We survey mine workings where people may not go and no satellite signal reaches. We fly our own machines and pay for their repairs, and we need a self-flying quadcopter that maps with a lidar.

1. Volume is 150 a year. Aim for a cost of €8,000 each, without lidar and computer.
2. It carries our standard lidar: 103.3 mm across, 71.7 mm long, 0.59 kg, 12 V, 100 m range. The base has a 1/4-20 thread and holes for two 4 mm pins 88.9 mm apart. The lidar sees all round its own axis, but only 15° to either side of its equator.
3. The map must cover roof and walls all round at least once a second.
4. It films ahead in colour, with enough light to inspect a face 10 m away.
5. It flies for 15 minutes on 22.8 V lithium batteries and draws no more than 700 W in hover, which sets our charging supply.
6. Take-off mass is at most 6.1 kg.
7. In flight it is at most 1 m wide, 1 m long and 0.6 m high. For carrying, it shrinks to 450 mm wide and 1.2 m long.
8. The frame bears three times the hovering thrust at every rotor, and survives landing at 1 m/s.
9. Protection is IP43, from -10 to 45 °C.
10. Propellers, landing gear and batteries are changed on site without tools. Other repairs need only hand tools in our workshop.
11. The maker is a small machining shop. It can pay for eight moulds at most, and does not lay up composites.

---

## What the limits ask of the rotors

I size for the limit of 6.1 kg; the parts add up to 6.04 kg. Hover then takes 6.1 × 9.81 / 4 = 15.0 N per rotor, and three times that gives a design load of 45 N at each motor.

Large, slow propellers save power. With 470 mm discs the ideal hover power is 359 W. At 57% for propeller, motor and controller that makes about 630 W, and the payload adds about 55 W. Discs of 432 mm would bring the total to about 740 W, which is 40 W too much.

The 1 m limit would allow 489 mm propellers. But the arms would grow by another 11 mm, and the folded machine would be 1.22 m long against 1.2 m. The discs pass each other with 18 mm to spare.

Each propeller sits directly on an outrunner. Hover needs about 139 W at the shaft. At an estimated 3,770 rpm that is 0.35 N m, against 0.45 N m continuous. At 5,000 rpm, where the speed controllers cap it, it needs 0.62 N m, against a peak of 0.8 N m. A geared motor would add wear and noise for torque that we don't lack.

## Seeing the whole drift with a narrow lidar

Fixed upright, the lidar sees sin 15°, or 26%, of the sphere. Hung below, it loses the roof and lands first. So it lies with its axis level on a turret above the propellers, and half a turn sweeps the sphere. At 60 rpm that takes half a second.

The lidar's axis is 75 mm above the highest blade tips. This stacks the machine as packs, body, electronics box and turret, 508 mm high in all.

A frameless 40 × 8 mm torque motor turns the hollow spindle directly. Spinning up about 0.001 kg m² in half a second takes under 0.02 N m of its 0.1 N m; the rest is for seal drag. Two 20 × 32 × 7 mm bearings stand 16 mm apart. At 3 g sideways the 0.8 kg head loads the upper one with 23.5 × 89.5 / 16 = 131 N, against a rating of 2.3 kN. A slip ring inside the spindle carries the lidar's lead.

## A narrow machine that is wide in flight

Fixed arms can't meet 450 mm. Arms that pull off need power plugs out in the wet. So each arm swings 50° on a shoulder screw to lie fore and aft, and its leads run unbroken through the hollow hinge. Folded, with the blades in line, the machine is 386 mm wide over the skid clamps and about 1,177 mm long.

At the fold, 45 N × 0.276 m = 12.4 N m. A lever catch would be quicker, but it wears into play. I use a knurled sleeve that screws on the hinge's M36 × 2 nose and clamps the arm's flange. A hand torque of 3 N m gives about 500 N.

The arm is a 22 × 20 mm carbon tube, bought cut. Where it leaves the root the stress is 45 × 216 × 11 / 3,645 = 29 MPa.

## Carrying the load through body and legs

Hinge bodies stand between a 6 mm chassis plate and a 2 mm deck. The fold moment becomes 12.4 / 0.032 = 388 N in the deck. Carbon plate would be lighter, but price and the maker's trade favour 6061 aluminium, which is cut by laser and finished here.

Two splayed carbon struts carry the skids. A landing spreads them, so an 8 mm tie joins their mounts under the chassis. For 1 m/s I estimate 14 g, and up to 216 MPa in the chassis against a yield of about 276 MPa.

The electronics box is milled from 6061, because it must take the lamps' heat and hold the turret stiffly. It stands on four silicone isolators. Its nearest corners pass the propeller discs by about 16 mm, so four stops limit its play to 1.5 mm at the plate beneath it.

## Two packs and their wiring

Two packs of 22.8 V and 5.8 Ah hold 264 Wh. With 7.66 Ah each, the machine would weigh 6.41 kg. A single larger pack would leave nothing to land on if it failed. Each slides on a T-rail onto blade contacts, and one sprung latch holds both.

Ideal diodes keep one pack from charging the other. They also block braking current, so the speed controllers must not brake hard.

Each arm carries two power leads, a signal lead and an antenna cable, gripped by a slit grommet at the root. The payload's leads rise through two grommets, with an S-bend between them that gives with the isolators.

## Where moulds pay

A mould of some €12,000 adds €80 to each part in the first year if only 150 are made. So upper shell, battery bay, nose and keel are sintered in PA12. Moulds go only to parts that come in twos and fours: pods, battery cases and caps, the two hands of propeller, and skid cushions. That makes six, and the plastic ones get draft.

Motor seats, bases and bells, hinges, sleeves and the turret's housing and spindle are turned and milled in 6061; motor shafts and flux rings are steel. Bearing seats that must line up are bored in one chucking. Stators, magnets, bearings, slip ring, encoder, lidar, computer, cells, tube and mesh are bought.

## Light, damp and heat

Six LEDs at 0.67 A take about 12 W and give some 1,700 lm through 26° lenses. They sit on the box's front, centred about 12 mm below the lowest blade tips, and the camera is in the nose.

The shell overhangs the belly with a drip edge, and foam closes it round hinges, leg mounts and standoffs. The computer's heat goes through the box floor into a finned sink with a blower outside the sealed room.

The motors stay open for cooling, with drains in their seats. Bare vents of 4.5 mm, drains of 3 mm and bell slots of 4 mm would miss IP43, which allows 1 mm. So steel mesh covers them, and the blower's inlet and outlet too. Each bell has two 3 mm stud holes that stay empty, and epoxy putty fills these. Each bell turns 0.8 mm above its seat, and the windings of motors and blower are bought sealed.

## Building and repairing it

Hinges, belly and leg mounts go on the chassis. Motors are built into pods and pods into arms, and each arm is hung on its one shoulder screw. Boards, deck, shell and adapter plate follow. The turret is built into the lid and closes the filled box. Legs, packs and propellers come last.

Each propeller is pushed down on its spring and twisted out from under two studs. Legs come off with a thumb screw each, and packs with the latch. An arm is a bench job: box, adapter plate, shell and deck come off before its screw is free.

## Check against the brief

- **Flying itself without satellites:** not shown. The model has lidar, inertial sensor and stereo modules for it, but the software has to be worked out and tested.
- **Cost:** not costed. Sintered shells, bought tube and few moulds serve it. Before release the parts have to be priced at 150 a year, against €8,000 without lidar and computer.
- **Moulds and composites:** met, with six moulds of the eight allowed and no laying up.
- **Lidar fit and sweep:** met for thread, pins and time, at half a second against one. Full cover of the walls isn't shown. Below about 7° on the diagonals it looks through turning blades, and the box hides the floor close beneath. The share of points lost to the blades has to be worked out; if it leaves gaps, the turret must stand higher.
- **Camera and light:** to be tested. If all the light stays in the beam, 1,700 lm over 0.16 sr gives about 105 lux at 10 m; half of that is likelier. The upper part of the beam also crosses the turning blades. If their flicker spoils the film, the lamps must move down to the nose, with a heat sink of their own.
- **15 minutes:** to be tested. It takes about 171 of 264 Wh, or 65% of the charge. Cold cells give less, so the test belongs at -10 °C.
- **700 W:** to be measured in hover. At 6.1 kg it is 359 / 0.57 + 55 = 685 W, but the 57% is an estimate, and under 56% the limit is missed. In the thinner air at 45 °C it is 373 / 0.57 + 55 = 709 W, a miss: propeller, motor and controller must reach 58% there, or the payload must draw less.
- **6.1 kg:** to be weighed, at 6.04 kg by the sum of the parts. Aluminium plate and the milled box are the main trade-offs. Packs of 5.8 Ah instead of 7.66 Ah save 1.53 × 1.86 / 7.66 = 0.37 kg of cells, without which it would be 6.41 kg. The 0.06 kg left must also carry the plugs.
- **Size in flight:** met, at 964 × 958 × 508 mm against 1,000 × 1,000 × 600 mm.
- **Size for carrying:** met, at 386 × 1,177 mm against 450 × 1,200 mm. Nothing in the hinges holds the arms folded, so each pair needs a hook-and-loop strap, which isn't in the model yet.
- **Three times thrust:** to be tested. Hover takes 15.0 × 0.276 = 4.1 N m, less 0.9 N m for the weight of pod, motor and propeller. The sleeve's 500 N keeps the whole flange shut only up to 500 × 15.6 / 2 = 3.9 N m. Beyond that the arm tilts through 0.05 mm of play and bears on the sleeve's tail. Wear there is the weak spot. To stay shut at 45 N the flange would need (12.4 - 0.9) × 2 / 0.0156 = 1,470 N, about three times what the sleeve gives. So the tail needs a closer, harder seat, whose stress and wear have to be worked out before the test.
- **Landing at 1 m/s:** to be tested by dropping.
- **IP43:** to be tested for shell, box, motors and blower. The mesh has openings of 0.6 mm and the gap under the bells is 0.8 mm, against 1 mm. Over the drains the mesh may hold water back; if so, slots under 1 mm wide must replace it there.
- **-10 to 45 °C:** to be tested, above all the computer and the motors at 45 °C, since mesh slows the air of both.
- **Changes without tools:** met for propellers, legs and packs.
- **Workshop repairs:** missed for the motors, whose leads are soldered and whose bearings need a press. Missed too for the turret's bearings, which are trapped by the bonded rotor, stator and encoder ring; these must be made to come off. Whole arms and the body's boards change with hand tools, though an arm takes long. The speed controller's leads need plugs, so that it comes out with motor and seat as one spare on four screws; their room in the pod has to be worked out.

The model that follows doesn't yet have the plugs, nor a turret motor and encoder ring that come off. You asked for repairs with hand tools, so they hold up its release.

design.py (build123d, millimetres) builds the pieces and their assembly, and ends with product, the parts list, where each made piece names the folder of its shop programs. Its other words: bodies: what moves as one, the first standing still; joins: how the copies of a body hold; joints: a tree, each at 0 in the pose drawn; stops: copies that meet at the end of a range; springs: their two ends; cables: drawn only; order: each copy with the way it comes from, and how far; show: about six seconds of the product at work; yearly: how many are made in a year; spec: the ratings, loads, sizes and flows of such a product; drives: what moves each axis; balances: it walks, flies, swims or balances; tolerances: datums, sizes and fits that matter, by piece. Part 1 of 4:

FILE: design.py
"""Autonomous mine mapping quadcopter: a turning lidar on a folding airframe. The nose is +y."""
import math
from functools import cache

from build123d import *


# Airframe. Its heights count from the chassis' underside.
BODY_Z = 242
CHASSIS_T, SHEET_T, SHELL_WALL, BELLY_WALL = 6, 2, 1.6, 1.2
SHELL_PLAN = [(33, 96), (66, 57), (54, 40)]
CHASSIS_PLAN = [(28, 94), (36.5, 84), (43, 89.5), (60, 70), (53, 64), (60, 56), (52, 42)]
SHELL_R, SHELL_TOP, SHELL_CROWN = 12, 51.5, 9
EAVES_OUT, EAVES_DROP = 1.5, 2.5  # the shell's drip edge laps over the belly
TAPE_T, TAPE_W, TAPE_GAP = 1, 3, 0.7  # foam tape where hinges and leg mounts pass the shell
WASHER_D, WASHER_SEAT = 14, 0.5  # foam washers round the standoffs
CHASSIS_WINDOWS = [(-23, 17, 40, 36), (33, 41, 14, 14), (-41.5, -29, 40, 40), (50, 63, 38, 29), (-63.5, -46.5, 29, 40), (69, 86, 23, 17),
                   (-86, -68.5, 17, 23)]  # y from, to; half widths there
LEAD_WINDOW, LEAD_WINDOW_AT, COLLAR_WALL = (21, 12.5), [(s * 31, 38.75) for s in (1, -1)], 1.2  # the packs' leads rise here, in collars
RIB_Y = (44, 66)  # ribs under radio and flight controller
BAY_SCREWS = [(s * x, y) for s in (1, -1) for x, y in ((48, -32), (48, 6), (12, -90))]
NOSE_SCREWS = [(s * x, y) for s in (1, -1) for x, y in ((47, 40), (12, 90))]
BELLY_SCREWS = BAY_SCREWS + NOSE_SCREWS
SHELL_SCREWS = [(s * 14, t * 74) for s in (1, -1) for t in (1, -1)]
DECK_PLAN, DECK_OPENING = [(31, 80), (48, 60)], [(24, 68), (40, 50)]
ADAPTER_RISE = 12
ADAPTER_SIZE, ADAPTER_OPENING = (140, 138), (110, 104)
POWER_BOARD, POWER_HOLES, POWER_RISE = (74, 62), [(s * 32.5, t * 26) for s in (1, -1) for t in (1, -1)], 5
BOARD_T = 1.6
RADIO_HOLES = [(11, RIB_Y[0]), (-11, RIB_Y[1])]
TAIL_Y, TAIL_PLINTH, BUTTON_Z, BUTTON_HOLE, SOCKET_X = -SHELL_PLAN[0][1], 2, 25, 12.2, 17
HARNESS_X, HARNESS_Y, GROMMET_D = (-32, -56), -4, 16  # the payload's harness leaves the shell and enters the box, with an S-bend between
HARNESS = {"minus": (2.2, -4.7), "plus": (2.2, -2.2), "serial": (1.8, 0.2), "camera": (2, 2.5)}  # its leads in the grommets: diameter, y
BLOWER_LEAD = (1.4, 4.7)
COMPASS_AT = (0, -52)  # far from the packs' leads
SLIT = 0.4  # in grommets and bungs, as cut; it closes when they are pushed in
CLINCH_D, DOWEL_GRIP = 4.2, 0.02  # hole of an M3 clinch nut; dowel holes are reamed so much under size

# Arms. u runs out along an arm from its hinge, v across it, w up.
ROOT_X, ROOT_Y = 41, 71
ARM_SWEEP, ARM_RISE, ARM_L = 40, 7.5, 276
FOLD = 90 - ARM_SWEEP
ARMS = [(1, 1), (-1, 1), (-1, -1), (1, -1)]  # front right, front left, rear left, rear right
TUBE_D, TUBE_BORE, TUBE_L, TUBE_PIN, GLUE = 22, 20, 223, 12, 0.2
HINGE_D, HINGE_BORE, HINGE_HALF, HINGE_BACK, HINGE_FRONT = 42, 23, 16, -12, 13.5
NOSE_D, NOSE_PITCH, NOSE_U, NOSE_BORE, NOSE_STEP = 36, 2, 26, 29, 17  # M36 x 2 for the lock sleeve
PIN_V, PIN_D, PIN_L, PIN_FOOT, PIN_PLAY = 11.5, 4, 20, -8.5, 0.2  # a shoulder screw; its play lets the root's flange seat
SLOT_H, SLOT_BACK, NOSE_EASE = 12, -7.5, 0.8
HINGE_SCREW_V, FOOT_SCREW_U, TOP_SCREW_U = 8.5, (-5, 8), -8  # level distances
LINK_W, LINK_H, WIPER_L, WIPER_V = 8, 11.9, 5, 9
CHEEK_U, CHEEK_V, CHEEK_TOPS = 5.5, 23.5, (-5.7, 1)  # the belly's cheeks on the folding and the outer side of a hinge
BUFFER_PLAN, BUFFER_Z = [(17.5, 81), (40, 81), (40, 100), (22, 100), (22, 86)], (13, 36)
SHELL_RIB = 3  # ribs lead a folded arm's push from its buffer to the shell's screws
FLANGE_D, FLANGE_T, ROOT_END, ROOT_WAY = 33.4, 3, 60, 14
ROOT_D, LAND_U, LAND_W = 25, 50, 6  # the land guides the sleeve's tail
DRAG_BORE, DRAG_CORD, DRAG_GROOVE = 26, 1.5, (2, 1.2)  # O-ring in the land: bore, cord; groove width, depth from the sleeve
CROSS_PIN_L, CROSS_PIN_TIP = 4, 9.5  # short pins through each wall of the tube leave its bore to the leads
LANES = {"plus": (2.8, -3, -2.8), "minus": (2.8, 3, -2.8), "signal": (2, -2, 3), "coax": (1.5, 2, 3)}  # the leads in an arm: diameter, v, w
SLEEVE_U, SLEEVE_L, SLEEVE_BORE, SLEEVE_BACK = 15, 39, 29, 12
TUBE_U = NOSE_U + FLANGE_T
DECK_Z = CHASSIS_T + 2 * HINGE_HALF
ADAPTER_Z = DECK_Z + SHEET_T + ADAPTER_RISE

# Pods and motors. Heights count along the motor's axis from the arm's centre line.
MOTOR_LEAN = 4
POD_D, POD_BORE, POD_BOTTOM, POD_TOP, POD_FLOOR = 44, 40.4, -16, 11.8, 2
NECK_D, NECK_L = 27, 66
NECK_WAY, NECK_WAY_Z = 19.6, -2.9
POD_SCREWS = [(18.2 * math.cos(math.radians(a)), 18.2 * math.sin(math.radians(a))) for a in (60, 120, 240, 300)]
POD_SCREW_SEAT = -5
BEZEL_D, BEZEL_X, LIGHT_X, LIGHT_BOARD_D, LIGHT_BOARD_T = 22, 25.5, 21.5, 16.4, 1
LENS_D, LENS_SPIGOT, LENS_BORE, LENS_DEPTH, LENS_ROOF, LENS_H = 21, 16.8, 14, 3, 2.5, 7
POST_X, POST_L, POST_OVAL, POST_SCREW_Y, AERIAL_D, AERIAL_L = 10.5, 72, (13, 23), 7, 5, 60
SEAT_Z, SEAT_PAD, SEAT_FLOOR, SEAT_RING, SEAT_TOP, SEAT_VENT_Z = 9.5, 10.5, 13.5, 16, 26.7, 20.5
MOTOR_SCREWS = [(12.5 * math.cos(math.radians(a)), 12.5 * math.sin(math.radians(a))) for a in (45, 135, 225, 315)]
PHASE_HOLES, PHASE_WAY, PHASE_WIRE, PHASE_SLEEVE = [(12, y) for y in (-4, 0, 4)], 3.3, 2.7, 3.5  # the sleeves are squeezed by a quarter
POD_SEAL, POD_SEAL_GAP = (40, 1), 0.8  # O-ring between pod and seat: bore, cord
DRAIN_D, DRAIN_GROOVE = 3, (3, 1)  # holes in the seat's cup; width and depth of a groove under the motor
MESH_T, MESH_Z, MESH_L, MESH_BORE = 0.5, 13, 11.5, 25  # a band round the seat's vents and drains; bore of the ring under the bell's slots
CAN_D, CAN_L, CAN_PITCH, CAN_LEAD, CAN_RISE, CAN_FOOT = 10, 12.5, 5, 2.4, 6.6, 2  # two capacitors lie over the speed controller's bridge
ESC_D, ESC_HOLES, PAD_RECESS, PAD_T = 39.6, [(0, 17.8), (0, -17.8)], 32, 1.2
BASE_D, BASE_TOP, BASE_HUB_D = 30.6, 18, 18
STATOR_D, STATOR_H, STATOR_BORE, STATOR_Z, AIR_GAP = 35, 15, 16, 29, 0.3
STATOR_TOOTH, FLUX_BORE = 3.4, 39
SHAFT_D, BEARING_D, BEARING_W, BEARING_Z = 5, 13, 4, (17, 42)  # bearings 695
MOTOR_D, FLUX_Z, FLUX_TOP = 43, 27.5, 48.5
BELL_Z, BELL_ROOF, BELL_TOP, BELL_VENT_R, BELL_VENT_W = 44.5, 49, 55.5, 16, 4  # the magnets stand against the bell's lower edge
BELL_BORE = 36.5
SPIGOT_D, SPIGOT_TOP = 10.7, 57  # the lock spring's end coil grips it
PILOT_D, PILOT_PLAY, SHAFT_TOP, SHAFT_END, CLIP_Z = 6, 0.02, 74, 14.8, 15.8
STUD_R, STUD_L = {1: 10, -1: 9}, 10  # the two hands of propeller fit only their own studs
PROP_Z, PROP_R, PROP_PITCH, HUB_D, HUB_BORE, HUB_BELOW, HUB_ABOVE, LOCK_TURN = 64.5, 235, 165, 31, 28, 7.5, 10.5, 50
HUB_WEB, HUB_BOSS = 1.9, 6  # from the middle to the faces of the web and to the foot of the centre boss
BLADE = [(7, 22, 5), (18, 20, 4.8), (30, 24, 4.4), (49, 35, 4.3), (71, 41, 4.1), (98, 41, 3.7), (125, 38, 3.3), (152, 34, 2.8), (180, 28, 2.4), (203, 23, 2.1),
         (222, 16, 1.7), (PROP_R, 8, 1.4)]  # radius, width, thickness
BLADE_EDGE, BLADE_CAMBER = 0.8, 0.04
PROP_HEADING = [25, 165, 5, 10]

# Legs. t runs up a strut from the skid's axis.
SKID_X, SKID_Z, SKID_L, LEG_Y, SPLAY = 175, 15, 340, 25, 20
LEG_D, LEG_BORE, STRUT_FROM, STRUT_L = 16, 14, 10, 250
PLUG_HEAD, PLUG_SHANK, PLUG_FLAT, PLUG_FLAT_L = 8, 22, 5, 5
SOCKET_T = STRUT_FROM + STRUT_L + PLUG_HEAD
SOCKET_D, SOCKET_ROOF, MOUNT_W, MOUNT_SCREW_X, MOUNT_FOOT = 16.1, 4, 20, (44, 57), 7
WING_X, MOUNT_HEEL, MOUNT_CROWN = 63, 38, 21
MOUNT_BAR = [(WING_X, -21), (121, -21), (113, 1), (103, 2)]
MOUNT_WINDOW = [(69.5, -17.5), (116, -17.5), (110.3, -2), (81.5, -2), (79.5, 4), (71.5, 4)]
TIE_D, TIE_Z, TIE_SEAT_X, TIE_TAP, TIE_WELL = 8, -13.5, 69, 14, 7.5  # the tie between the two mounts
KEY_PIN = (-PLUG_FLAT - 1.6, SOCKET_T - 2.5)
TEE_D, TEE_L, TEE_H, TEE_SOCKET_D, TEE_SEAT = 21, 44, 36, 22, 4.3
TEE_SCREWS = [(12, s * 16) for s in (1, -1)]
CUSHION_D, CUSHION_L, CUSHION_GRIP = 2 * SKID_Z, 18, 15

# Battery packs and their bay. Heights count from a pack's top.
PACK_Z, PACK_X, PACK_W, PACK_H, PACK_BACK, PACK_FRONT, PACK_CAP = -7, 32, 61, 81, -92, 20, 6
PACK_MOUTH, PACK_WALL, END_WALL, PANEL_DEPTH = PACK_FRONT - PACK_CAP, 1.4, 2, 0.4
CELL_SIZE, CELLS, CELL_BACK, CELL_Z = (9, 70, 72), 6, PACK_BACK + END_WALL, -76.5
CELL_FRONT, CELL_PAD, CELL_PAD_Y = CELL_BACK + CELL_SIZE[1], (48, 48, 3), -46.5
RAIL_NECK, RAIL_HEAD, RAIL_LIP, RAIL_TOP, RAIL_BACK = 16, 22, 2.8, 5.2, -82
LIP_RAMP = (-76, -58)  # the slots' lips begin thin and rise to the rail's head
GRIP_T, GRIP_DROP, CAP_SUNK = 2.2, 3.5, 0.4  # finger lip under the pack's back; the cap lies inside the case's drafted faces
CONTACT_Z, BULKHEAD_Y, BULKHEAD_T, GAUGE_TOP = -20, 20.5, 2, -30
NOSE_ROWS = [(BULKHEAD_Y, 108, 80), (66, 104, 70), (112, 60, 58)]  # y, width, depth
NOSE_VISION_Z, CAMERA_Z, DOWN_CAMERA_Y = -15, -38, 46
KEEL_W, KEEL_L, KEEL_H, KEEL_LEDGE, KEEL_TOP = 38, 25, 12, 16, PACK_Z - PACK_H - 0.5
KEEL_ROOT, KEEL_LEDGE_T = 5, 3  # depth of the keel's rib at the nose, and of its ledge
LATCH_Y, LATCH_SIZE, LATCH_TRAVEL, LATCH_BITE = -77, (28, 18, 7), 3, 2.3
LATCH_SPRING, PROP_SPRING = (8.5, 0.6, 7), (12.6, 1, 7.1)  # outside, wire, fitted length

# Upper box. Heights count from its underside.
ISOLATOR_H, ISOLATORS = 15, [(s * 61, y) for s in (1, -1) for y in (-44, 60)]
BOX_Z = BODY_Z + ADAPTER_Z + SHEET_T + ISOLATOR_H
SWAY_STOPS = [(s * 62.5, y) for s in (1, -1) for y in (-32, 39)]
SWAY_D, SWAY_HEAD, SWAY_PLAY = 6, (13, 2), 1.5  # shank; head's diameter and height; the box's free way sideways and up
BOX_PLAN, BOX_H, BOX_WALL = [(50, 74), (75, 63)], 64, 1.5
GASKET_T, LID_STOP_H, LID_STOP_D = 1.5, 1, 5  # the lid is screwed down on four stops, and squeezes the foam by a third
LID_SCREWS = [(s * 70.5, t * 60) for s in (1, -1) for t in (1, -1)]
LID_Z = BOX_H + LID_STOP_H
LID_RIB_T, LID_RIB_H, LID_RIB_REACH, LID_RING = 2.5, 14, 82, (65, 59)  # ribs from a ring round the turret to the four stops
ANTENNA_X, ANTENNA_Z, ANTENNA_OUT, ANTENNA_L = 15, 51, 43, 124
LAMP_X, LAMP_Z, LAMP_D, LAMP_L = 34, 24, 24, 10  # below the propellers
OPTIC_D, OPTIC_H, OPTIC_PITCH_D = 20, 6, 10.7  # triple lens for 3535 LEDs
STATUS_AT, IMU_AT, IMU_PITCH = (62, 0), (-48, 0), 20
SINK_SIZE, SINK_Y, SINK_BASE, FIN_T, FIN_GAP, FINS = (76, 52, 11), 43, 2, 1.5, 4, 10
SINK_SCREWS = [(s * 33, SINK_Y + t * 19) for s in (1, -1) for t in (1, -1)]
VENT_AT, VENT_D = (32, -4), 5  # breather in the floor
BLOWER_Y, BLOWER_SCREWS = -4, [(16, -20), (-16, -20)]
PAYLOAD_BOARD, PAYLOAD_Y, PAYLOAD_Z = (108, 46), -46, 6
PAYLOAD_HOLES = [(s * 50, t * 19) for s in (1, -1) for t in (1, -1)]

# Turret. Heights count from the lid's underside.
TURRET_Z, LIDAR_HEADING = BOX_Z + LID_Z, 62
NECK_OD, HOUSING_TOP, HOUSING_END, HOUSING_FLANGE = 38, 12, -43, 58
SEAL_D, SEAL_CORD, SEAL_GROOVE = 54, 1, (1.5, 0.75)  # O-ring round the neck and its screws: middle diameter, cord; groove width, depth
TURRET_SCREWS = [(23.5 * math.cos(math.radians(a)), 23.5 * math.sin(math.radians(a))) for a in (45, 135, 225, 315)]
RING_ID, RING_OD, RING_W, RING_Z, WAVE_H = 20, 32, 7, (-13, 3), 1.6  # thin section bearings
TORQUE_D, TORQUE_BORE, TORQUE_STACK, TORQUE_Z = 40, 17, 8, -31  # frameless motor
NUT_H, ENCODER_Z, SPINDLE_BORE, BUNG_Z, LIDAR_LEAD_D = 6, -40, 14, 14, 3
SPINDLE_FLANGE, SPINDLE_UNDER, SPINDLE_TOP = 42, 18, 23.5
END_PLATE_D, END_SCREWS = 49, [(22.2 * math.cos(math.radians(a)), 22.2 * math.sin(math.radians(a))) for a in (30, 150, 270)]
SLIP_SCREWS = [(9.5 * math.cos(math.radians(a)), 9.5 * math.sin(math.radians(a))) for a in (90, 210, 330)]
MOTOR_WAY, ENCODER_WAY, READER_SCREWS = (-9, -14.5), (9, -14.5), [(16.5, 4.5), (16.5, -4.5)]
SKIRT_D, SKIRT_END = 52, 4.5
SKIRT_LEDGE_D, SKIRT_SEAT = 44, 19  # the skirt is shut in between this ledge on the spindle and the table
TABLE_Z, TABLE_T, TABLE_W, TABLE_BACK = 22.5, 4.5, 48, -33
TABLE_SCREWS = [(17.5 * math.cos(math.radians(a)), 17.5 * math.sin(math.radians(a))) for a in (0, 90, 180, 270)]
TABLE_DOWEL, CRADLE_SCREWS = (-12.4, -12.4), [(-28.5, 17), (-28.5, -17)]
LIDAR_Z, LIDAR_D, LIDAR_L, LIDAR_FOCUS, LIDAR_PINS = 80, 103.3, 71.7, 37.7, 88.9  # 16-channel puck: 1/4-20 in the middle, two 4 mm pins
LIDAR_BASE, LIDAR_CAP = 22, 15
PLATE_T, PLATE_W, PLATE_SCREW_Y, PLATE_SEAT = 6, 40, 14, 1
PLATE_Z = TABLE_Z + TABLE_T - PLATE_SEAT
CRADLE_W, CRADLE_Z, CRADLE_ENDS = 70, 20.5, (-37, 47)
OUTLET_AT, OUTLET_WALL = (20, 40, 29.5), 2.5  # the lidar's M8 socket in the cradle's flank

# Where the leads meet the boards, in each board's own frame
LED_PADS, LAMP_PAD_Y = [(-1.8, 0), (1.8, 0)], 0.8
ESC_PADS = {"plus": (-12.5, 3), "minus": (-12.5, -3), "signal": (-3.8, 11.2), "light": (-11.3, 8.7)}
CAN_PADS = [(14.4, s * 7.7) for s in (1, -1)]
POWER_PLUGS = {"pack 1": (11, 24), "pack 2": (-11, 24), "arm 1": (32.5, 8), "arm 2": (-32.5, 8), "arm 3": (-32.5, -16), "arm 4": (32.5, -16),
               "payload": (-32.5, -4), "radio": (32.5, -4), "controller": (-4, -26), "button": (11, -26), "gauge 1": (24.5, 25), "gauge 2": (-24.5, 25)}
PAYLOAD_PLUGS = {"supply": (-32, 15), "computer": (-47, 4), "serial": (24, 5), "motor": (-6, 4), "encoder": (9.6, 5), "lidar": (-1, -17.5), "blower": (-19, 17.5),
                 "lamp 1": (48, 9), "lamp 2": (48, 0), "button": (48, -9.5)}
XT60_PITCH, XT30_PITCH = 7.2, 5
CONTROLLER_H, RADIO_H, CARRIER_TOP, SOCKET_H = 11, 9, 8.6, 4
CONTROLLER_SOCKETS = {"arm 2": (-12, 11), "power": (0, 11), "arm 1": (12, 11), "vision 2": (-12, 3.5), "radio": (0, 3.5), "vision 1": (12, 3.5),
                      "arm 3": (-12, -4), "compass": (0, -4), "arm 4": (12, -4), "payload": (-10, -11.5), "service": (10, -11.5)}
RADIO_SOCKETS = {"arm 1": (11, 59), "arm 2": (-11, 59), "arm 3": (-11, 51), "arm 4": (11, 51), "supply": (3, 51), "data": (-3, 58)}
COMPUTER_SOCKETS = {"supply": (-43, -22), "flight": (-31, -22), "lidar": (-12, -8), "turret": (34, -22), "inertial": (-44, -8), "camera": (-28, -8),
                    "antenna 1": (44, 4), "antenna 2": (-44, 4)}

UP, DOWN = (Align.CENTER, Align.CENTER, Align.MIN), (Align.CENTER, Align.CENTER, Align.MAX)
CUT, SINK_HEAD, DRAFT = Mode.SUBTRACT, 6.72, 0.6
ALONG_X, ALONG_Y = Rot(0, 90, 0), Rot(-90, 0, 0)  # turn a piece's z axis onto +x or +y
OVER = Rot(180, 0, 0)


# Features that many pieces share

def outline(points, radius=0, plane=Plane.XY):
    with BuildSketch(plane) as shape:
        with BuildLine():
            Polyline(*points, close=True)
        make_face()
        if radius:
            fillet(shape.vertices(), radius)
    return shape.sketch


def mirrored(quarter):
    """A whole outline from its corners in the front right quarter, listed from the nose to the flank."""
    right = quarter + [(x, -y) for x, y in reversed(quarter)]
    return (right + [(-x, y) for x, y in reversed(right)])[::-1]


def half_section(points):
    return outline(points, plane=Plane.XZ)


def boss(d, z0, z1, at=((0, 0),), mode=Mode.ADD):
    with Locations(*[(x, y, z0) for x, y in at]):
        Cylinder(d / 2, z1 - z0, align=UP, mode=mode)


def bore(d, z0, z1, at=((0, 0),)):
    boss(d, z0, z1, at, CUT)


def rod(d, start, way, length, mode=Mode.ADD):
    with Locations(Plane(start, z_dir=way)):
        Cylinder(d / 2, length, align=UP, mode=mode)


def block(x0, x1, y0, y1, z0, z1, mode=Mode.ADD):
    with Locations(((x0 + x1) / 2, (y0 + y1) / 2, (z0 + z1) / 2)):
        Box(abs(x1 - x0), abs(y1 - y0), abs(z1 - z0), mode=mode)


def countersink(z, at, way=1):
    """For an ISO 10642 M3 head, in a face at z that looks up (1) or down (-1)."""
    with Locations(*[Pos(x, y, z + way) * Rot(90 - 90 * way, 0, 0) for x, y in at]):
        Cone(1.5, SINK_HEAD / 2 + 1, SINK_HEAD / 2 - 0.5, align=DOWN, mode=CUT)


def ring(outer, inner, height):
    with BuildPart() as part:
        boss(outer, 0, height)
        bore(inner, 0, height)
    return part.part


def turned(points):
    with BuildPart() as part:
        revolve(half_section(points), Axis.Z)
    return part.part


def tapered(d, z0, z1):
    """A moulded boss or a core, d across at z0, that narrows toward z1 by its draft."""
    return turned([(0, z0), (d / 2, z0), (d / 2 - math.tan(math.radians(DRAFT)) * abs(z1 - z0), z1), (0, z1)])


def spot(place, x=0, y=0, z=0):
    return (place * Pos(x, y, z)).position


def heading(place, x=0, y=0, z=0):
    return spot(place, x, y, z) - place.position


# Where the links lie

def hand(arm):
    """1 where an arm folds to its left and its rotor turns anticlockwise, else -1."""
    return arm[0] * arm[1]


def bearing_of(arm):
    return math.degrees(math.atan2(arm[1] * math.sin(math.radians(ARM_SWEEP)), arm[0] * math.cos(math.radians(ARM_SWEEP))))


def corner(arm):
    return Pos(arm[0] * ROOT_X, arm[1] * ROOT_Y, CHASSIS_T + HINGE_HALF) * Rot(0, 0, bearing_of(arm))


def hinge(arm):
    return corner(arm) * Rot(0, -ARM_RISE, 0)


def foot_screws(arm):
    return [tuple(spot(corner(arm), u, v))[:2] for u in FOOT_SCREW_U for v in (HINGE_SCREW_V, -HINGE_SCREW_V)]


def top_screw(arm, side):
    """side 1: on the side to which the arm folds; -1: the outer one, which takes a standoff."""
    return tuple(spot(corner(arm), TOP_SCREW_U, side * hand(arm) * HINGE_SCREW_V))[:2]


BODY, BOX, TURRET = Pos(0, 0, BODY_Z), Pos(0, 0, BOX_Z), Pos(0, 0, TURRET_Z)
HEAD = TURRET * Rot(0, 0, LIDAR_HEADING)
LIDAR = HEAD * Pos(LIDAR_FOCUS, 0, LIDAR_Z) * Rot(0, -90, 0)
ARM_AT = [BODY * hinge(arm) for arm in ARMS]
POD_SKEW = Rot(0, ARM_RISE - MOTOR_LEAN, 0)
POD_AT = [place * Pos(ARM_L, 0, 0) * POD_SKEW for place in ARM_AT]
ROTOR_AT = [place * Rot(0, 0, blades - bearing_of(arm)) for place, blades, arm in zip(POD_AT, PROP_HEADING, ARMS)]
NECK = POD_SKEW.inverse()
STRUT = Pos(SKID_X, 0, SKID_Z - BODY_Z) * Rot(0, -SPLAY, 0)
MOUNT_AT = [BODY * Pos(0, LEG_Y, 0) * Rot(0, 0, turn) for turn in (0, 180)]
LEG_AT = [place * STRUT for place in MOUNT_AT]
PACK_AT = [BODY * Pos(side * PACK_X, 0, PACK_Z) for side in (1, -1)]
LATCH = BODY * Pos(0, LATCH_Y, KEEL_TOP)
LAMP_AT = [BOX * Pos(side * LAMP_X, BOX_PLAN[0][1], LAMP_Z) * ALONG_Y for side in (1, -1)]
CAMERA = BODY * Pos(0, NOSE_ROWS[2][0], CAMERA_Z) * ALONG_Y
JACK_AT = [BOX * Pos(side * ANTENNA_X, -BOX_PLAN[0][1], ANTENNA_Z) * Rot(90, 0, 0) for side in (1, -1)]
TAIL = BODY * Pos(0, TAIL_Y, BUTTON_Z) * Rot(90, 0, 0)


# Body

def chassis_outline():
    wing = [(CHASSIS_PLAN[-1][0], LEG_Y - MOUNT_W / 2), (WING_X, LEG_Y - MOUNT_W / 2), (WING_X, LEG_Y + MOUNT_W / 2), (CHASSIS_PLAN[-1][0], LEG_Y + MOUNT_W / 2)]
    right = [(x, -y) for x, y in CHASSIS_PLAN] + wing + CHASSIS_PLAN[::-1]
    return outline(right + [(-x, y) for x, y in reversed(right)], 3.5)


def lead_windows(inset):
    with BuildSketch() as windows, Locations(*LEAD_WINDOW_AT):
        RectangleRounded(LEAD_WINDOW[0] - 2 * inset, LEAD_WINDOW[1] - 2 * inset, 4.5 - inset)
    return windows.sketch


def chassis_windows():
    return [outline([(-near, y0), (near, y0), (far, y1), (-far, y1)], 3.5) for y0, y1, near, far in CHASSIS_WINDOWS] + [lead_windows(0)]


FOOT_SCREWS = [at for arm in ARMS for at in foot_screws(arm)]
MOUNT_SCREWS = [(side * x, LEG_Y) for side in (1, -1) for x in MOUNT_SCREW_X]


def make_chassis():
    with BuildPart() as chassis:
        extrude(chassis_outline(), CHASSIS_T, dir=(0, 0, 1))
        for window in chassis_windows():
            extrude(window, CHASSIS_T, dir=(0, 0, 1), mode=CUT)
        bore(3.4, 0, CHASSIS_T, FOOT_SCREWS + BELLY_SCREWS)
        countersink(0, FOOT_SCREWS, -1)
        bore(3, 0, CHASSIS_T, POWER_HOLES + RADIO_HOLES)
        bore(4, 0, CHASSIS_T, MOUNT_SCREWS)
    return chassis.part


def make_deck():
    """Ties the tops of the four hinges"""
    with BuildPart() as deck:
        extrude(outline(mirrored(DECK_PLAN), 6), SHEET_T, dir=(0, 0, 1))
        extrude(outline(mirrored(DECK_OPENING), 6), SHEET_T, dir=(0, 0, 1), mode=CUT)
        bore(3.4, 0, SHEET_T, [top_screw(arm, side) for arm in ARMS for side in (1, -1)])
        bore(CLINCH_D, 0, SHEET_T, SHELL_SCREWS)
    return deck.part


def make_adapter_plate():
    with BuildPart() as plate:
        with BuildSketch():
            RectangleRounded(*ADAPTER_SIZE, 12)
            RectangleRounded(*ADAPTER_OPENING, 16, mode=CUT)
        extrude(amount=SHEET_T)
        bore(3.4, 0, SHEET_T, ISOLATORS + [top_screw(arm, -1) for arm in ARMS])
        bore(SWAY_D + 2 * SWAY_PLAY, 0, SHEET_T, SWAY_STOPS)
    return plate.part


def shell_plan(inset, z):
    with BuildSketch(Plane.XY.offset(z)) as plan:
        add(outline(mirrored(SHELL_PLAN), SHELL_R))
        if inset:
            offset(amount=-inset)
    return plan.sketch


def shell_body(inset, bottom):
    with BuildPart() as body:
        extrude(shell_plan(inset, bottom), SHELL_TOP - inset - bottom, dir=(0, 0, 1))
        fillet(body.edges().group_by(Axis.Z)[-1], SHELL_CROWN - inset)
    return body.part


def hinge_arch():
    """The room that a hinge body takes in the shell's corner, open downward."""
    with BuildPart() as arch:
        with Locations(Rot(0, -ARM_RISE, 0) * Pos(HINGE_BACK, 0, 0) * ALONG_X):
            Cylinder(HINGE_D / 2 + TAPE_GAP, 40, align=UP)
        block(HINGE_BACK + 1, 26, -HINGE_D / 2 - 0.6, HINGE_D / 2 + 0.6, -30, 0)
        block(-30, 40, -30, 30, HINGE_HALF + TAPE_GAP, 40, CUT)
    return arch.part


def cheek_rooms(play, bottom=0):
    with BuildPart() as rooms:
        for arm in ARMS:
            with Locations(corner(arm)):
                for side, top in zip((hand(arm), -hand(arm)), CHEEK_TOPS):
                    block(CHEEK_U - play, 20, side * 10, side * (CHEEK_V + play), bottom - CHASSIS_T - HINGE_HALF, top + play)
    return rooms.part


def cheeks(end):
    """They rise from the belly beside the front (1) or rear (-1) hinges, and shut the shell's arches from below"""
    with BuildPart() as part:
        add(cheek_rooms(0))
        add(shell_body(0, 0), mode=Mode.INTERSECT)
        extrude(offset(chassis_outline(), 0.4, mode=Mode.PRIVATE), SHELL_TOP, dir=(0, 0, 1), mode=CUT)
        for arm in ARMS:
            rod(HINGE_D + 1, spot(hinge(arm)), heading(hinge(arm), x=1), NOSE_U, CUT)
        block(-80, 80, 0, -end * 100, 0, SHELL_TOP, CUT)
    return part.part


def shell_room():
    """The inside, less the buffers that back the fold notches, their ribs, and the pads behind the leg mounts' screws"""
    with BuildPart() as room:
        add(shell_body(SHELL_WALL, -1))
        for side, end in ARMS:
            extrude(outline([(side * x, end * y) for x, y in BUFFER_PLAN], plane=Plane.XY.offset(BUFFER_Z[0])), BUFFER_Z[1] - BUFFER_Z[0], dir=(0, 0, 1), mode=CUT)
        for x, y in SHELL_SCREWS:
            (_, near), end = BUFFER_PLAN[0], math.copysign(1, y)
            block(0, 2 * x, end * near, end * (near + SHELL_RIB), BUFFER_Z[1] - 2, SHELL_TOP, CUT)
            block(0, x, y - SHELL_RIB / 2, y + SHELL_RIB / 2, DECK_Z + SHEET_T + 0.5, SHELL_TOP, CUT)
            block(x - SHELL_RIB, x + SHELL_RIB, y, end * 100, DECK_Z + SHEET_T + 0.5, SHELL_TOP, CUT)
        for side in (1, -1):
            block(side * 51.5, side * 60, LEG_Y - 4, LEG_Y + 4, CHASSIS_T, CHASSIS_T + MOUNT_FOOT + 6, CUT)
    return room.part


def make_upper_shell():
    with BuildPart() as shell:
        add(shell_body(0, 0.4))
        extrude(shell_plan(-EAVES_OUT, -EAVES_DROP), 2 * EAVES_DROP, dir=(0, 0, 1))
        extrude(shell_plan(-0.3, -EAVES_DROP), EAVES_DROP + 0.4, dir=(0, 0, 1), mode=CUT)
        with BuildSketch(Plane.XZ.offset(-TAIL_Y - 8)):  # brow and button plinth on the tail
            with Locations((0, 45)):
                RectangleRounded(52, 12, 3)
            with Locations((0, BUTTON_Z - 2)):
                RectangleRounded(20, 28, 3)
        extrude(amount=8 + TAIL_PLINTH)
        add(shell_room(), mode=CUT)
        boss(9, DECK_Z + SHEET_T, SHELL_TOP - 1, SHELL_SCREWS)
        bore(6.4, DECK_Z + SHEET_T + 2.5, SHELL_TOP, SHELL_SCREWS)
        bore(3.4, DECK_Z, SHELL_TOP, SHELL_SCREWS)
        bore(7.5, DECK_Z, SHELL_TOP, [top_screw(arm, -1) for arm in ARMS])
        bore(WASHER_D + 0.5, SHELL_TOP - WASHER_SEAT, SHELL_TOP, [top_screw(arm, -1) for arm in ARMS])
        bore(GROMMET_D, DECK_Z, SHELL_TOP, [(HARNESS_X[0], HARNESS_Y)])
        with Locations(*[corner(arm) for arm in ARMS]):
            add(hinge_arch(), mode=CUT)
        add(cheek_rooms(0.4, -EAVES_DROP), mode=CUT)
        for arm in ARMS:  # the folded link comes to rest in this notch
            with Locations(hinge(arm) * Pos(0, hand(arm) * PIN_V, 0) * Rot(0, 0, hand(arm) * FOLD) * Pos(15, hand(arm) * (LINK_W / 2 - 10), 0)):
                Box(30, 20, SLOT_H + 1.5, mode=CUT)
        for side in (1, -1):
            block(side * 45, side * 60, LEG_Y - MOUNT_W / 2 - 2.4, LEG_Y + MOUNT_W / 2 + 2.4, -EAVES_DROP, CHASSIS_T + 0.4, CUT)
            block(side * 45, side * 60, LEG_Y - MOUNT_W / 2 - TAPE_GAP, LEG_Y + MOUNT_W / 2 + TAPE_GAP, 0, CHASSIS_T + MOUNT_FOOT + TAPE_GAP, CUT)
            block(side * (PACK_X - RAIL_HEAD / 2 - 1), side * 60, -100, -75, -EAVES_DROP, -1, CUT)  # lets the pack's rail in
        bore(8, 0, CHASSIS_T + MOUNT_FOOT + 4.5, MOUNT_SCREWS)
        rod(BUTTON_HOLE, (0, TAIL_Y + 4, BUTTON_Z), (0, -1, 0), 10, CUT)
        with BuildSketch(Plane.XZ.offset(-TAIL_Y - 4)):
            with Locations((SOCKET_X, BUTTON_Z)):
                RectangleRounded(6.2, 12.2, 2)
        extrude(amount=10, mode=CUT)
    return shell.part


def make_standoff_seal():
    """Foam between shell and adapter plate"""
    return ring(WASHER_D, 6, GASKET_T)


def nose_body(inset):
    """The belly ahead of the packs"""
    with BuildPart() as body:
        for k, (y, width, depth) in enumerate(NOSE_ROWS):
            y += (BULKHEAD_T, 0, -inset)[k] if inset else 0
            with BuildSketch(Plane.XZ.offset(-y)):
                RectangleRounded(width - 2 * inset, 2 * (depth - inset), 16 - inset)
        loft(ruled=True)
        block(-80, 80, 0, 130, -inset, 100, CUT)
        with BuildSketch(Plane.XY.offset(-EAVES_DROP - 0.5 - inset)):  # the roof steps down under the shell's drip edge
            with Locations((0, 100)):
                Rectangle(160, 60)
            add(shell_plan(inset, 0), mode=CUT)
        extrude(amount=10, mode=CUT)
    return body.part


def tie_channel(wall):
    """Open toward the packs, shut toward the nose's inside"""
    with BuildPart() as channel:
        with BuildSketch(Plane.YZ):
            SlotCenterPoint((LEG_Y - 5, TIE_Z), (LEG_Y, TIE_Z), TIE_D + 1 + 2 * wall)
        extrude(amount=WING_X, both=True)
        add(nose_body(0), mode=Mode.INTERSECT)
    return channel.part


DOWN_CAMERA_Z = -NOSE_ROWS[1][2] + 1  # level pad inside the nose's floor
HEADER_SCREW_X = 16
BAY_UNDER, SPINE_T, SPINE_BACK = PACK_Z + 0.4, 2.2, LATCH_Y + 12


def belly_sockets(screws):
    """Bosses for the threaded inserts"""
    boss(8, BAY_UNDER, -1, screws)
    bore(4, -5.4, 0, screws)


def make_battery_bay():
    """The roof over the packs, a skin between two T-slots for their rails"""
    with BuildPart() as bay:
        extrude(outline(mirrored(SHELL_PLAN), SHELL_R), -BAY_UNDER, dir=(0, 0, -1))
        block(-80, 80, BULKHEAD_Y, 100, BAY_UNDER, 0, CUT)
        for side in (1, -1):
            x = side * PACK_X
            block(x - RAIL_NECK / 2 - 0.3, x + RAIL_NECK / 2 + 0.3, -100, BULKHEAD_Y, BAY_UNDER, PACK_Z + RAIL_TOP, CUT)
            block(x - RAIL_HEAD / 2 - 0.3, x + RAIL_HEAD / 2 + 0.3, -100, BULKHEAD_Y, PACK_Z + RAIL_LIP, PACK_Z + RAIL_TOP + 0.5, CUT)
            extrude(outline([(-100, BAY_UNDER), (LIP_RAMP[0], BAY_UNDER), (LIP_RAMP[0], BAY_UNDER + 0.8), (LIP_RAMP[1], PACK_Z + RAIL_LIP),
                             (-100, PACK_Z + RAIL_LIP)], plane=Plane.YZ.offset(x)), RAIL_HEAD / 2 + 0.3, both=True, mode=CUT)
            for y0, y1 in ((-84, -56), (-53, -18), (-15, BULKHEAD_Y - 2)):
                block(side * 2.7, side * 19, y0, y1, BAY_UNDER, -BELLY_WALL, CUT)
            block(side * 45, side * 70, -90, -40, BAY_UNDER, -BELLY_WALL, CUT)
            block(side * 45, side * 52.6, -38, BULKHEAD_Y - 2, BAY_UNDER, -BELLY_WALL, CUT)
        block(-(SPINE_T + GLUE) / 2, (SPINE_T + GLUE) / 2, SPINE_BACK - GLUE, BULKHEAD_Y, BAY_UNDER, -BELLY_WALL, CUT)  # groove for the keel
        belly_sockets(BAY_SCREWS)
        add(cheeks(-1))
    return bay.part


def make_nose():
    """Its bulkhead carries the packs' headers; it holds camera and vision modules, and is bedded on the chassis in sealant"""
    with BuildPart() as nose:
        extrude(outline(mirrored(SHELL_PLAN), SHELL_R), BELLY_WALL, dir=(0, 0, -1))
        block(-80, 80, -100, BULKHEAD_Y, -BELLY_WALL, 0, CUT)
        add(nose_body(0))
        add(nose_body(BELLY_WALL), mode=CUT)
        add(tie_channel(BELLY_WALL))
        add(tie_channel(0), mode=CUT)
        opening = [(14, 33), (14, 48), (42, 48), (42, 58), (22, 84)]
        extrude(outline(opening + [(-x, y) for x, y in reversed(opening)], 3), 3, both=True, mode=CUT)
        extrude(lead_windows(0.25), CHASSIS_T)  # collars keep the packs' leads off the chassis
        extrude(lead_windows(0.25 + COLLAR_WALL), CHASSIS_T + 1, both=True, mode=CUT)
        belly_sockets(NOSE_SCREWS)
        add(cheeks(1))
        rod(12.2, (0, NOSE_ROWS[2][0] - 4, CAMERA_Z), (0, 1, 0), 6, CUT)
        for side in (1, -1):
            x, z = side * PACK_X, PACK_Z + CONTACT_Z
            block(side * 8, side * 16, BULKHEAD_Y + BULKHEAD_T, BULKHEAD_Y + BULKHEAD_T + 0.9, -NOSE_ROWS[0][2], 4 - NOSE_ROWS[0][2], CUT)  # drain
            block(x - 11, x + 11, BULKHEAD_Y - 1, BULKHEAD_Y + 4, z - 3.5, z + 3.5, CUT)
            for across in (-HEADER_SCREW_X, HEADER_SCREW_X):
                rod(3.4, (x + across, BULKHEAD_Y - 1, z), (0, 1, 0), 4, CUT)
            rod(10.4, (side * 15, NOSE_ROWS[2][0] - 4, NOSE_VISION_Z), (0, 1, 0), 6, CUT)
        extrude(outline([(DOWN_CAMERA_Y - 9, DOWN_CAMERA_Z), (DOWN_CAMERA_Y + 9, DOWN_CAMERA_Z), (DOWN_CAMERA_Y + 9, DOWN_CAMERA_Z - 2.9),
                         (DOWN_CAMERA_Y - 9, DOWN_CAMERA_Z - 6.9)], plane=Plane.YZ), 23, both=True)
        bore(10.4, DOWN_CAMERA_Z - 12, DOWN_CAMERA_Z + 1, [(15, DOWN_CAMERA_Y), (-15, DOWN_CAMERA_Y)])
    return nose.part


def make_keel():
    """A spine between the packs, bonded to bay and nose, that carries the latch."""
    width, length, height = LATCH_SIZE
    with BuildPart() as keel:
        with BuildSketch(Plane.YZ):
            add(outline([(SPINE_BACK, KEEL_TOP), (BULKHEAD_Y, KEEL_TOP), (BULKHEAD_Y, -BELLY_WALL), (SPINE_BACK, -BELLY_WALL)]))
            with Locations((-41, -48), (-3, -48)):
                RectangleRounded(28, 56, 8, mode=CUT)
        extrude(amount=SPINE_T / 2, both=True)
        extrude(outline([(LATCH_Y + 10, KEEL_TOP), (LATCH_Y + 10, KEEL_TOP - 8), (BULKHEAD_Y, KEEL_TOP - KEEL_ROOT), (BULKHEAD_Y, KEEL_TOP)],
                        plane=Plane.YZ), 3, both=True)
        extrude(outline([(BULKHEAD_Y, KEEL_TOP - KEEL_ROOT), (BULKHEAD_Y + 16, KEEL_TOP + 13), (BULKHEAD_Y, KEEL_TOP + 13)], plane=Plane.YZ),
                KEEL_LEDGE / 2, both=True)  # its foot under the nose
        block(-KEEL_LEDGE / 2, KEEL_LEDGE / 2, LATCH_Y + 10, BULKHEAD_Y, KEEL_TOP - KEEL_LEDGE_T, KEEL_TOP)  # guides the packs from below
        add(nose_body(0), mode=CUT)
        with BuildSketch(Plane.XY.offset(KEEL_TOP)):
            with Locations((0, LATCH_Y)):
                RectangleRounded(KEEL_W, KEEL_L, 4)
        extrude(amount=-KEEL_H)
        back = LATCH_Y - KEEL_L / 2
        extrude(outline([(back, KEEL_TOP - 1.2), (back + 2.4, KEEL_TOP), (back, KEEL_TOP)], plane=Plane.YZ), KEEL_W, both=True, mode=CUT)  # lead-in
        block(-width / 2 - 0.3, width / 2 + 0.3, LATCH_Y - length / 2 - 0.3, LATCH_Y + length / 2 + 0.3, KEEL_TOP - height - LATCH_TRAVEL, KEEL_TOP + 1, CUT)
        bore(6.6, KEEL_TOP - KEEL_H, KEEL_TOP, [(0, LATCH_Y)])
    return keel.part


def make_foam_mount():
    """Foam strip under the flight controller"""
    with BuildPart() as pad:
        with BuildSketch():
            RectangleRounded(32, 5, 1)
        extrude(amount=3)
    return pad.part


def make_power_board():
    with BuildPart() as board:
        with BuildSketch():
            RectangleRounded(*POWER_BOARD, 3)
        extrude(amount=BOARD_T)
        bore(3.2, 0, BOARD_T, POWER_HOLES)
    return board.part


# Battery packs

def pack_section(inset, y, radius):
    with BuildSketch(Plane.XZ.offset(-y)) as section:
        with Locations((0, -PACK_H / 2)):
            RectangleRounded(PACK_W - 2 * inset, PACK_H - 2 * inset, radius)
    return section.sketch


def case_room():
    """What the mould's core leaves free; its floor steps over the latch's notch"""
    with BuildPart() as room:
        extrude(pack_section(PACK_WALL, PACK_MOUTH, 2), PACK_MOUTH - CELL_BACK, dir=(0, -1, 0), taper=DRAFT)
        extrude(outline([(CELL_BACK, CELL_Z), (LATCH_Y + 4, CELL_Z - 0.3), (LATCH_Y + 5, -PACK_H), (CELL_BACK, -PACK_H)], plane=Plane.YZ), PACK_W,
                both=True, mode=CUT)
    return room.part


def rail_plan(width, lead_in, z):
    right = [(width / 2, RAIL_BACK), (width / 2, PACK_MOUTH - 5), (width / 2 - lead_in, PACK_MOUTH)]
    return outline([(0, RAIL_BACK - 1)] + right + [(-x, y) for x, y in reversed(right)], plane=Plane.XY.offset(z))


def rail_groove():
    with BuildPart() as groove:
        with BuildSketch(Plane.XY.offset(RAIL_TOP)):
            with Locations((0, (RAIL_BACK + PACK_MOUTH) / 2)):
                RectangleRounded(RAIL_NECK - 3.2, PACK_MOUTH - RAIL_BACK - 3.2, 1.5)
        extrude(amount=-RAIL_TOP, taper=2)
    return groove.part


def make_battery_case():
    """The mould parts down its middle."""
    def side_view(y0, y1, z0, z1):
        return outline([(y0, z0), (y1, z0), (y1, z1), (y0, z1)], plane=Plane.YZ)

    with BuildPart() as case:
        extrude(side_view(PACK_BACK, PACK_FRONT, -PACK_H, 0), PACK_W / 2, both=True, taper=DRAFT)
        fillet([edge for flank in (0, -1) for edge in case.faces().sort_by(Axis.X)[flank].edges()], 3)
        block(-PACK_W, PACK_W, PACK_MOUTH, PACK_FRONT, -PACK_H, 0, CUT)
        extrude(side_view(PACK_BACK - 1, LATCH_Y + 2.1, -PACK_H - 1, -PACK_H + LATCH_BITE + 0.4), PACK_W / 2 + 1, both=True, taper=-DRAFT, mode=CUT)  # notch for the latch
        extrude(side_view(PACK_BACK, PACK_BACK + GRIP_T, -PACK_H - GRIP_DROP, CELL_Z - 1), PACK_W / 2 - 4, both=True, taper=DRAFT)  # also stops a reversed pack at the keel
        extrude(rail_plan(RAIL_NECK, 0.5, -1), RAIL_LIP + 1, dir=(0, 0, 1))  # T-rail
        extrude(rail_plan(RAIL_HEAD, 2, RAIL_LIP), RAIL_TOP - RAIL_LIP, dir=(0, 0, 1))
        add(rail_groove(), mode=CUT)
        add(case_room(), mode=CUT)
        for side in (1, -1):  # sunk flank panels with a slanting rib between them
            for panel in ([(-84, -8), (-22, -8), (-66, -73), (-84, -73)], [(-12, -8), (8, -8), (8, -73), (-56, -73)]):
                extrude(outline(panel, 3, Plane.YZ.offset(side * PACK_W / 2)), PANEL_DEPTH, both=True, mode=CUT)
    return case.part


CAP_SPIGOT = 4


def cap_room():
    with BuildPart() as room:
        extrude(pack_section(PACK_WALL + 1.6, PACK_MOUTH - CAP_SPIGOT, 1), CAP_SPIGOT + PACK_CAP - END_WALL, dir=(0, 1, 0), taper=DRAFT)
    return room.part


def make_battery_cap():
    with BuildPart() as cap:
        extrude(pack_section(CAP_SUNK, PACK_MOUTH, 3), PACK_CAP, dir=(0, 1, 0), taper=2)
        fillet(cap.faces().sort_by(Axis.Y)[-1].edges(), 2)
        extrude(pack_section(PACK_WALL + 0.08, PACK_MOUTH, 2), CAP_SPIGOT, dir=(0, -1, 0), taper=DRAFT)
        add(cap_room(), mode=CUT)
        block(-11.1, 11.1, PACK_MOUTH, PACK_FRONT, CONTACT_Z - 4.1, CONTACT_Z + 4.1, CUT)
        for x in (-HEADER_SCREW_X, HEADER_SCREW_X):  # room for the header's screw heads
            rod(9, (x, PACK_FRONT - END_WALL - 1.2, CONTACT_Z), (0, 1, 0), 1.2)
            rod(6.4, (x, PACK_FRONT, CONTACT_Z), (0, -1, 0), 1.6, CUT)
    return cap.part


def make_cell_pad():
    """Foam above and below the cells"""
    with BuildPart() as pad:
        with BuildSketch():
            RectangleRounded(*CELL_PAD[:2], 3)
        extrude(amount=CELL_PAD[2])
    return pad.part


def make_latch():
    """One sprung bolt catches both packs; their fronts push it down by its ramps"""
    width, length, height = LATCH_SIZE
    with BuildPart() as latch:
        block(-width / 2, width / 2, -length / 2, length / 2, -height, 0)
        for side in (1, -1):
            extrude(outline([(-5.5, 0), (2, 0), (2, LATCH_BITE + 0.5), (0.5, LATCH_BITE + 0.5)], plane=Plane.YZ.offset(side * 9)), 5, both=True)
        bore(9.4, -height, -3)
        boss(6, -KEEL_H, -3)
        bore(1.7, -KEEL_H, -KEEL_H + 7)
    return latch.part


def make_latch_knob():
    with BuildPart() as knob:
        boss(21, -KEEL_H - 10, -KEEL_H)
        fillet(knob.edges().group_by(Axis.Z)[0], 3)
        bore(2.6, -KEEL_H - 2, -KEEL_H)
        bore(14, -KEEL_H - 10, -KEEL_H - 2)
    return knob.part


def coil(outside, wire, length):
    return ring(outside, outside - 2 * wire, length)


def make_latch_spring():
    return coil(*LATCH_SPRING)


def make_lock_spring():
    return coil(*PROP_SPRING)


# Arm folds

NOSE_NECK, NOSE_LEAD_IN = NOSE_D - 1.3 * NOSE_PITCH, 1.2

HINGE_OUTSIDE = [(HINGE_D / 2, HINGE_BACK), (HINGE_D / 2, HINGE_FRONT - 0.5), (HINGE_D / 2 - 0.5, HINGE_FRONT), (NOSE_NECK / 2, HINGE_FRONT),
                 (NOSE_NECK / 2, NOSE_STEP), (NOSE_D / 2, NOSE_STEP), (NOSE_D / 2, NOSE_U - NOSE_LEAD_IN), (NOSE_D / 2 - NOSE_LEAD_IN, NOSE_U)]
HINGE_INSIDE = [(HINGE_BORE / 2, HINGE_BACK), (HINGE_BORE / 2, NOSE_STEP), (NOSE_BORE / 2, NOSE_STEP), (NOSE_BORE / 2, NOSE_U)]
HINGE_FOOT_HOLES = [(u, v) for u in FOOT_SCREW_U for v in (HINGE_SCREW_V, -HINGE_SCREW_V)]
HINGE_TOP_HOLES = [(TOP_SCREW_U, v) for v in (HINGE_SCREW_V, -HINGE_SCREW_V)]
HINGE_TAP, PIN_WELL, PIN_HEAD_Z, TOP_FLAT_U = (12, 7), 7.5, PIN_FOOT + PIN_L - 0.2, 12.5


def link_slot():
    """Takes the root's link, and lets the leads out when the arm is folded"""
    return outline([(SLOT_BACK, -SLOT_H / 2), (NOSE_U + 8, -SLOT_H / 2), (NOSE_U + 8, SLOT_H / 2), (SLOT_BACK, SLOT_H / 2)], 3.3, Plane.XZ)


def make_hinge_body_left():
    with BuildPart() as body:
        revolve(outline([(u, r) for r, u in HINGE_OUTSIDE + HINGE_INSIDE[::-1]]), Axis.X)
        extrude(link_slot(), HINGE_D, dir=(0, 1, 0), mode=CUT)
        block(NOSE_U - NOSE_EASE, NOSE_U + 1, PIN_V - 1, 30, -30, 30, CUT)  # lets the flange swing off
        bore(PIN_WELL, PIN_HEAD_Z, 30, [(0, PIN_V)])
        bore(PIN_D, PIN_FOOT, 30, [(0, PIN_V)])
        bore(3, -30, PIN_FOOT, [(0, PIN_V)])
        with Locations(Rot(0, ARM_RISE, 0)):  # level foot and top
            block(-30, TOP_FLAT_U, -30, 30, HINGE_HALF, 40, CUT)
            block(-30, 40, -30, 30, -40, -HINGE_HALF, CUT)
            bore(3, -HINGE_HALF, -HINGE_HALF + HINGE_TAP[0], HINGE_FOOT_HOLES)
            bore(3, HINGE_HALF - HINGE_TAP[1], HINGE_HALF, HINGE_TOP_HOLES)
    return body.part


def make_hinge_body_right():
    with BuildPart() as body:
        add(mirror(make_hinge_body_left(), Plane.XZ, mode=Mode.PRIVATE))
    return body.part


def make_fold_wiper():
    """Foam that shuts the hinge's slot behind the link"""
    with BuildPart() as wiper:
        with BuildSketch():
            RectangleRounded(4 * WIPER_L, SLOT_H, 3.3, align=(Align.MIN, Align.CENTER))
            Rectangle(2 * WIPER_L, SLOT_H, mode=Mode.INTERSECT)
        extrude(amount=LINK_W)
    return wiper.part


ROOT_SOCKET, LAND_D, DRAG_FLOOR = TUBE_D + GLUE, SLEEVE_BORE - 0.1, SLEEVE_BORE - 2 * DRAG_GROOVE[1]
LAND_ENDS, DRAG_ENDS = ((LAND_U - width / 2, LAND_U + width / 2) for width in (LAND_W, DRAG_GROOVE[0]))
ROOT_OUTSIDE = [(FLANGE_D / 2, NOSE_U), (FLANGE_D / 2, TUBE_U), (ROOT_D / 2, TUBE_U), (ROOT_D / 2, LAND_ENDS[0]), (LAND_D / 2, LAND_ENDS[0]),
                (LAND_D / 2, LAND_ENDS[1] - 0.6), (LAND_D / 2 - 0.6, LAND_ENDS[1]), (ROOT_D / 2, LAND_ENDS[1]), (ROOT_D / 2, ROOT_END - 0.4),
                (ROOT_D / 2 - 0.4, ROOT_END)]
ROOT_INSIDE = [(ROOT_WAY / 2, NOSE_U), (ROOT_WAY / 2, TUBE_U), (ROOT_SOCKET / 2, TUBE_U), (ROOT_SOCKET / 2, ROOT_END - 0.4), (ROOT_SOCKET / 2 + 0.4, ROOT_END)]


def make_arm_root():
    with BuildPart() as root:
        revolve(outline([(u, r) for r, u in ROOT_OUTSIDE + ROOT_INSIDE[::-1]]), Axis.X)
        with Locations(Pos(DRAG_ENDS[0], 0, 0) * ALONG_X):
            add(ring(SLEEVE_BORE, DRAG_FLOOR, DRAG_GROOVE[0]), mode=CUT)
        block(0, NOSE_U, PIN_V - LINK_W / 2, PIN_V + LINK_W / 2, -LINK_H / 2, LINK_H / 2)  # link to the pin
        boss(LINK_W, -LINK_H / 2, LINK_H / 2, [(0, PIN_V)])
        bore(PIN_D + PIN_PLAY, -LINK_H, LINK_H, [(0, PIN_V)])
        rod(2, (TUBE_U + TUBE_PIN, -ROOT_D, 0), (0, 1, 0), 2 * ROOT_D, CUT)
    return root.part


SLEEVE_LIP, SLEEVE_THREAD_L, SLEEVE_RELIEF_D, KNURL = TUBE_U - SLEEVE_U, NOSE_U - SLEEVE_U - 0.5, NOSE_D + 0.4, (5, 16)
SLEEVE_OUTSIDE = [(20.5, 0), (21, 0.5), (21, 4), (20, KNURL[0]), (20, KNURL[1]), (16, 24), (16, 34), (16.5, 35), (16.5, SLEEVE_L - 1), (15.5, SLEEVE_L)]
SLEEVE_INSIDE = [(NOSE_D / 2, 0), (NOSE_D / 2, SLEEVE_THREAD_L), (SLEEVE_RELIEF_D / 2, SLEEVE_THREAD_L), (SLEEVE_RELIEF_D / 2, SLEEVE_LIP),
                 (SLEEVE_BORE / 2 + 0.4, SLEEVE_LIP), (SLEEVE_BORE / 2, SLEEVE_LIP + 1.1), (SLEEVE_BORE / 2, SLEEVE_L)]


def make_lock_sleeve():
    """A knurled union nut: screwed on the hinge's nose, its lip clamps the root's flange with 500 N at 3 N m. An O-ring drags in its tail."""
    with BuildPart() as sleeve:
        revolve(half_section(SLEEVE_OUTSIDE + SLEEVE_INSIDE[::-1]), Axis.Z)
    return sleeve.part


def make_cable_grommet():
    """Slit, so that it goes round the plugged leads; pushed into the arm's root it closes, grips them and shuts the tube"""
    with BuildPart() as grommet:
        boss(ROOT_WAY + 0.5, 0, SHEET_T)
        for d, v, w in LANES.values():
            bore(d, 0, SHEET_T, [(v, w)])
            with Locations(Pos(v, w) * Rot(0, 0, math.degrees(math.atan2(w, v)))):
                Box(ROOT_WAY / 2, SLIT, SHEET_T, align=(Align.MIN, Align.CENTER, Align.MIN), mode=CUT)
    return grommet.part


# Pods

TUBE_END, INWARD = ARM_L - TUBE_U - TUBE_L, NECK * Rot(0, -90, 0)  # z of INWARD runs from the motor's axis toward the body


def pod_room():
    """Room of the speed controller, with four bosses for the motor seat"""
    with BuildPart() as room:
        add(tapered(POD_BORE, POD_TOP, POD_BOTTOM + POD_FLOOR))
        fillet(room.edges().group_by(Axis.Z)[0], 1.2)
        with Locations(*POD_SCREWS):
            add(turned([(0, POD_BOTTOM), (3.9, POD_BOTTOM), (3.7, POD_SCREW_SEAT + 2.5), (2.85, POD_SCREW_SEAT + 2.5), (2.7, SEAT_Z), (0, SEAT_Z)]), mode=CUT)
            add(tapered(3.1, SEAT_Z, POD_SCREW_SEAT))
    return room.part


def pod_way():
    """Cored square to the motor's axis, and so askew in the neck"""
    with BuildPart() as way:
        with Locations(Pos(0, 0, NECK_WAY_Z) * ALONG_X):
            add(tapered(NECK_WAY, -NECK_L - 2, -15))
    return way.part


def pod_port():
    """Seat of light board and lens"""
    with BuildPart() as port:
        with Locations(ALONG_X):
            add(tapered(LENS_SPIGOT + GLUE, BEZEL_X, LIGHT_X))
            add(tapered(13, LIGHT_X, 17))
    return port.part


def make_pod(machined=True):
    """The mould parts along the neck's middle."""
    with BuildPart() as pod:
        for end in (POD_TOP, POD_BOTTOM):
            add(tapered(POD_D, 0, end))
        fillet(pod.edges().group_by(Axis.Z)[0], 3)
        with Locations(INWARD):
            add(turned([(0, 12), (NECK_D / 2, 12), (NECK_D / 2, NECK_L - 3), (NECK_D / 2 - 0.8, NECK_L), (0, NECK_L)]))
        bore(POD_D + 0.6, POD_TOP, 20)
        rod(BEZEL_D, (12, 0, 0), (1, 0, 0), BEZEL_X - 12)
        for core in (pod_room(), pod_way(), pod_port()):
            add(core, mode=CUT)
        with Locations(*POD_SCREWS):
            add(tapered(5.1, POD_BOTTOM, POD_SCREW_SEAT), mode=CUT)
        bore(AERIAL_D + 1, POD_BOTTOM, POD_BOTTOM + POD_FLOOR, [(POST_X, 0)])
        bore(2.6, POD_BOTTOM, POD_BOTTOM + POD_FLOOR, [(POST_X, POST_SCREW_Y), (POST_X, -POST_SCREW_Y)])
        if machined:  # the tube is bonded in, down to the shoulder, and pinned
            rod(TUBE_D + GLUE, spot(INWARD, z=TUBE_END), heading(INWARD, z=1), NECK_L, CUT)
            rod(2, spot(INWARD, 0, -NECK_D, TUBE_END + TUBE_PIN), (0, 1, 0), 2 * NECK_D, CUT)
    return pod.part


def make_antenna_post():
    """It leans half as much as the motor above it."""
    deep, wide = POST_OVAL
    lean = 2.5
    with BuildPart() as post:
        for z, x, extra in ((0, -2, 4), (-8, -0.3, 0.4), (-POST_L, -lean, 0)):
            with BuildSketch(Plane.XY.offset(z)):
                with Locations((x, 0)):
                    Ellipse((deep + extra) / 2, wide / 2)
        loft(ruled=True)
        for z, x in ((-10, -0.4), (-POST_L + 1.5, -lean)):
            with BuildSketch(Plane.XY.offset(z)):
                with Locations((x, 0)):
                    Ellipse(deep / 2 - 1.3, wide / 2 - 1.3)
        loft(ruled=True, mode=CUT)
        bore(AERIAL_D + GLUE, -11, 0)
        bore(1.7, -8.5, 0, [(0, POST_SCREW_Y), (0, -POST_SCREW_Y)])
        bore(4, -POST_L, -POST_L + 2, [(-lean, 0)])  # drain
    return post.part
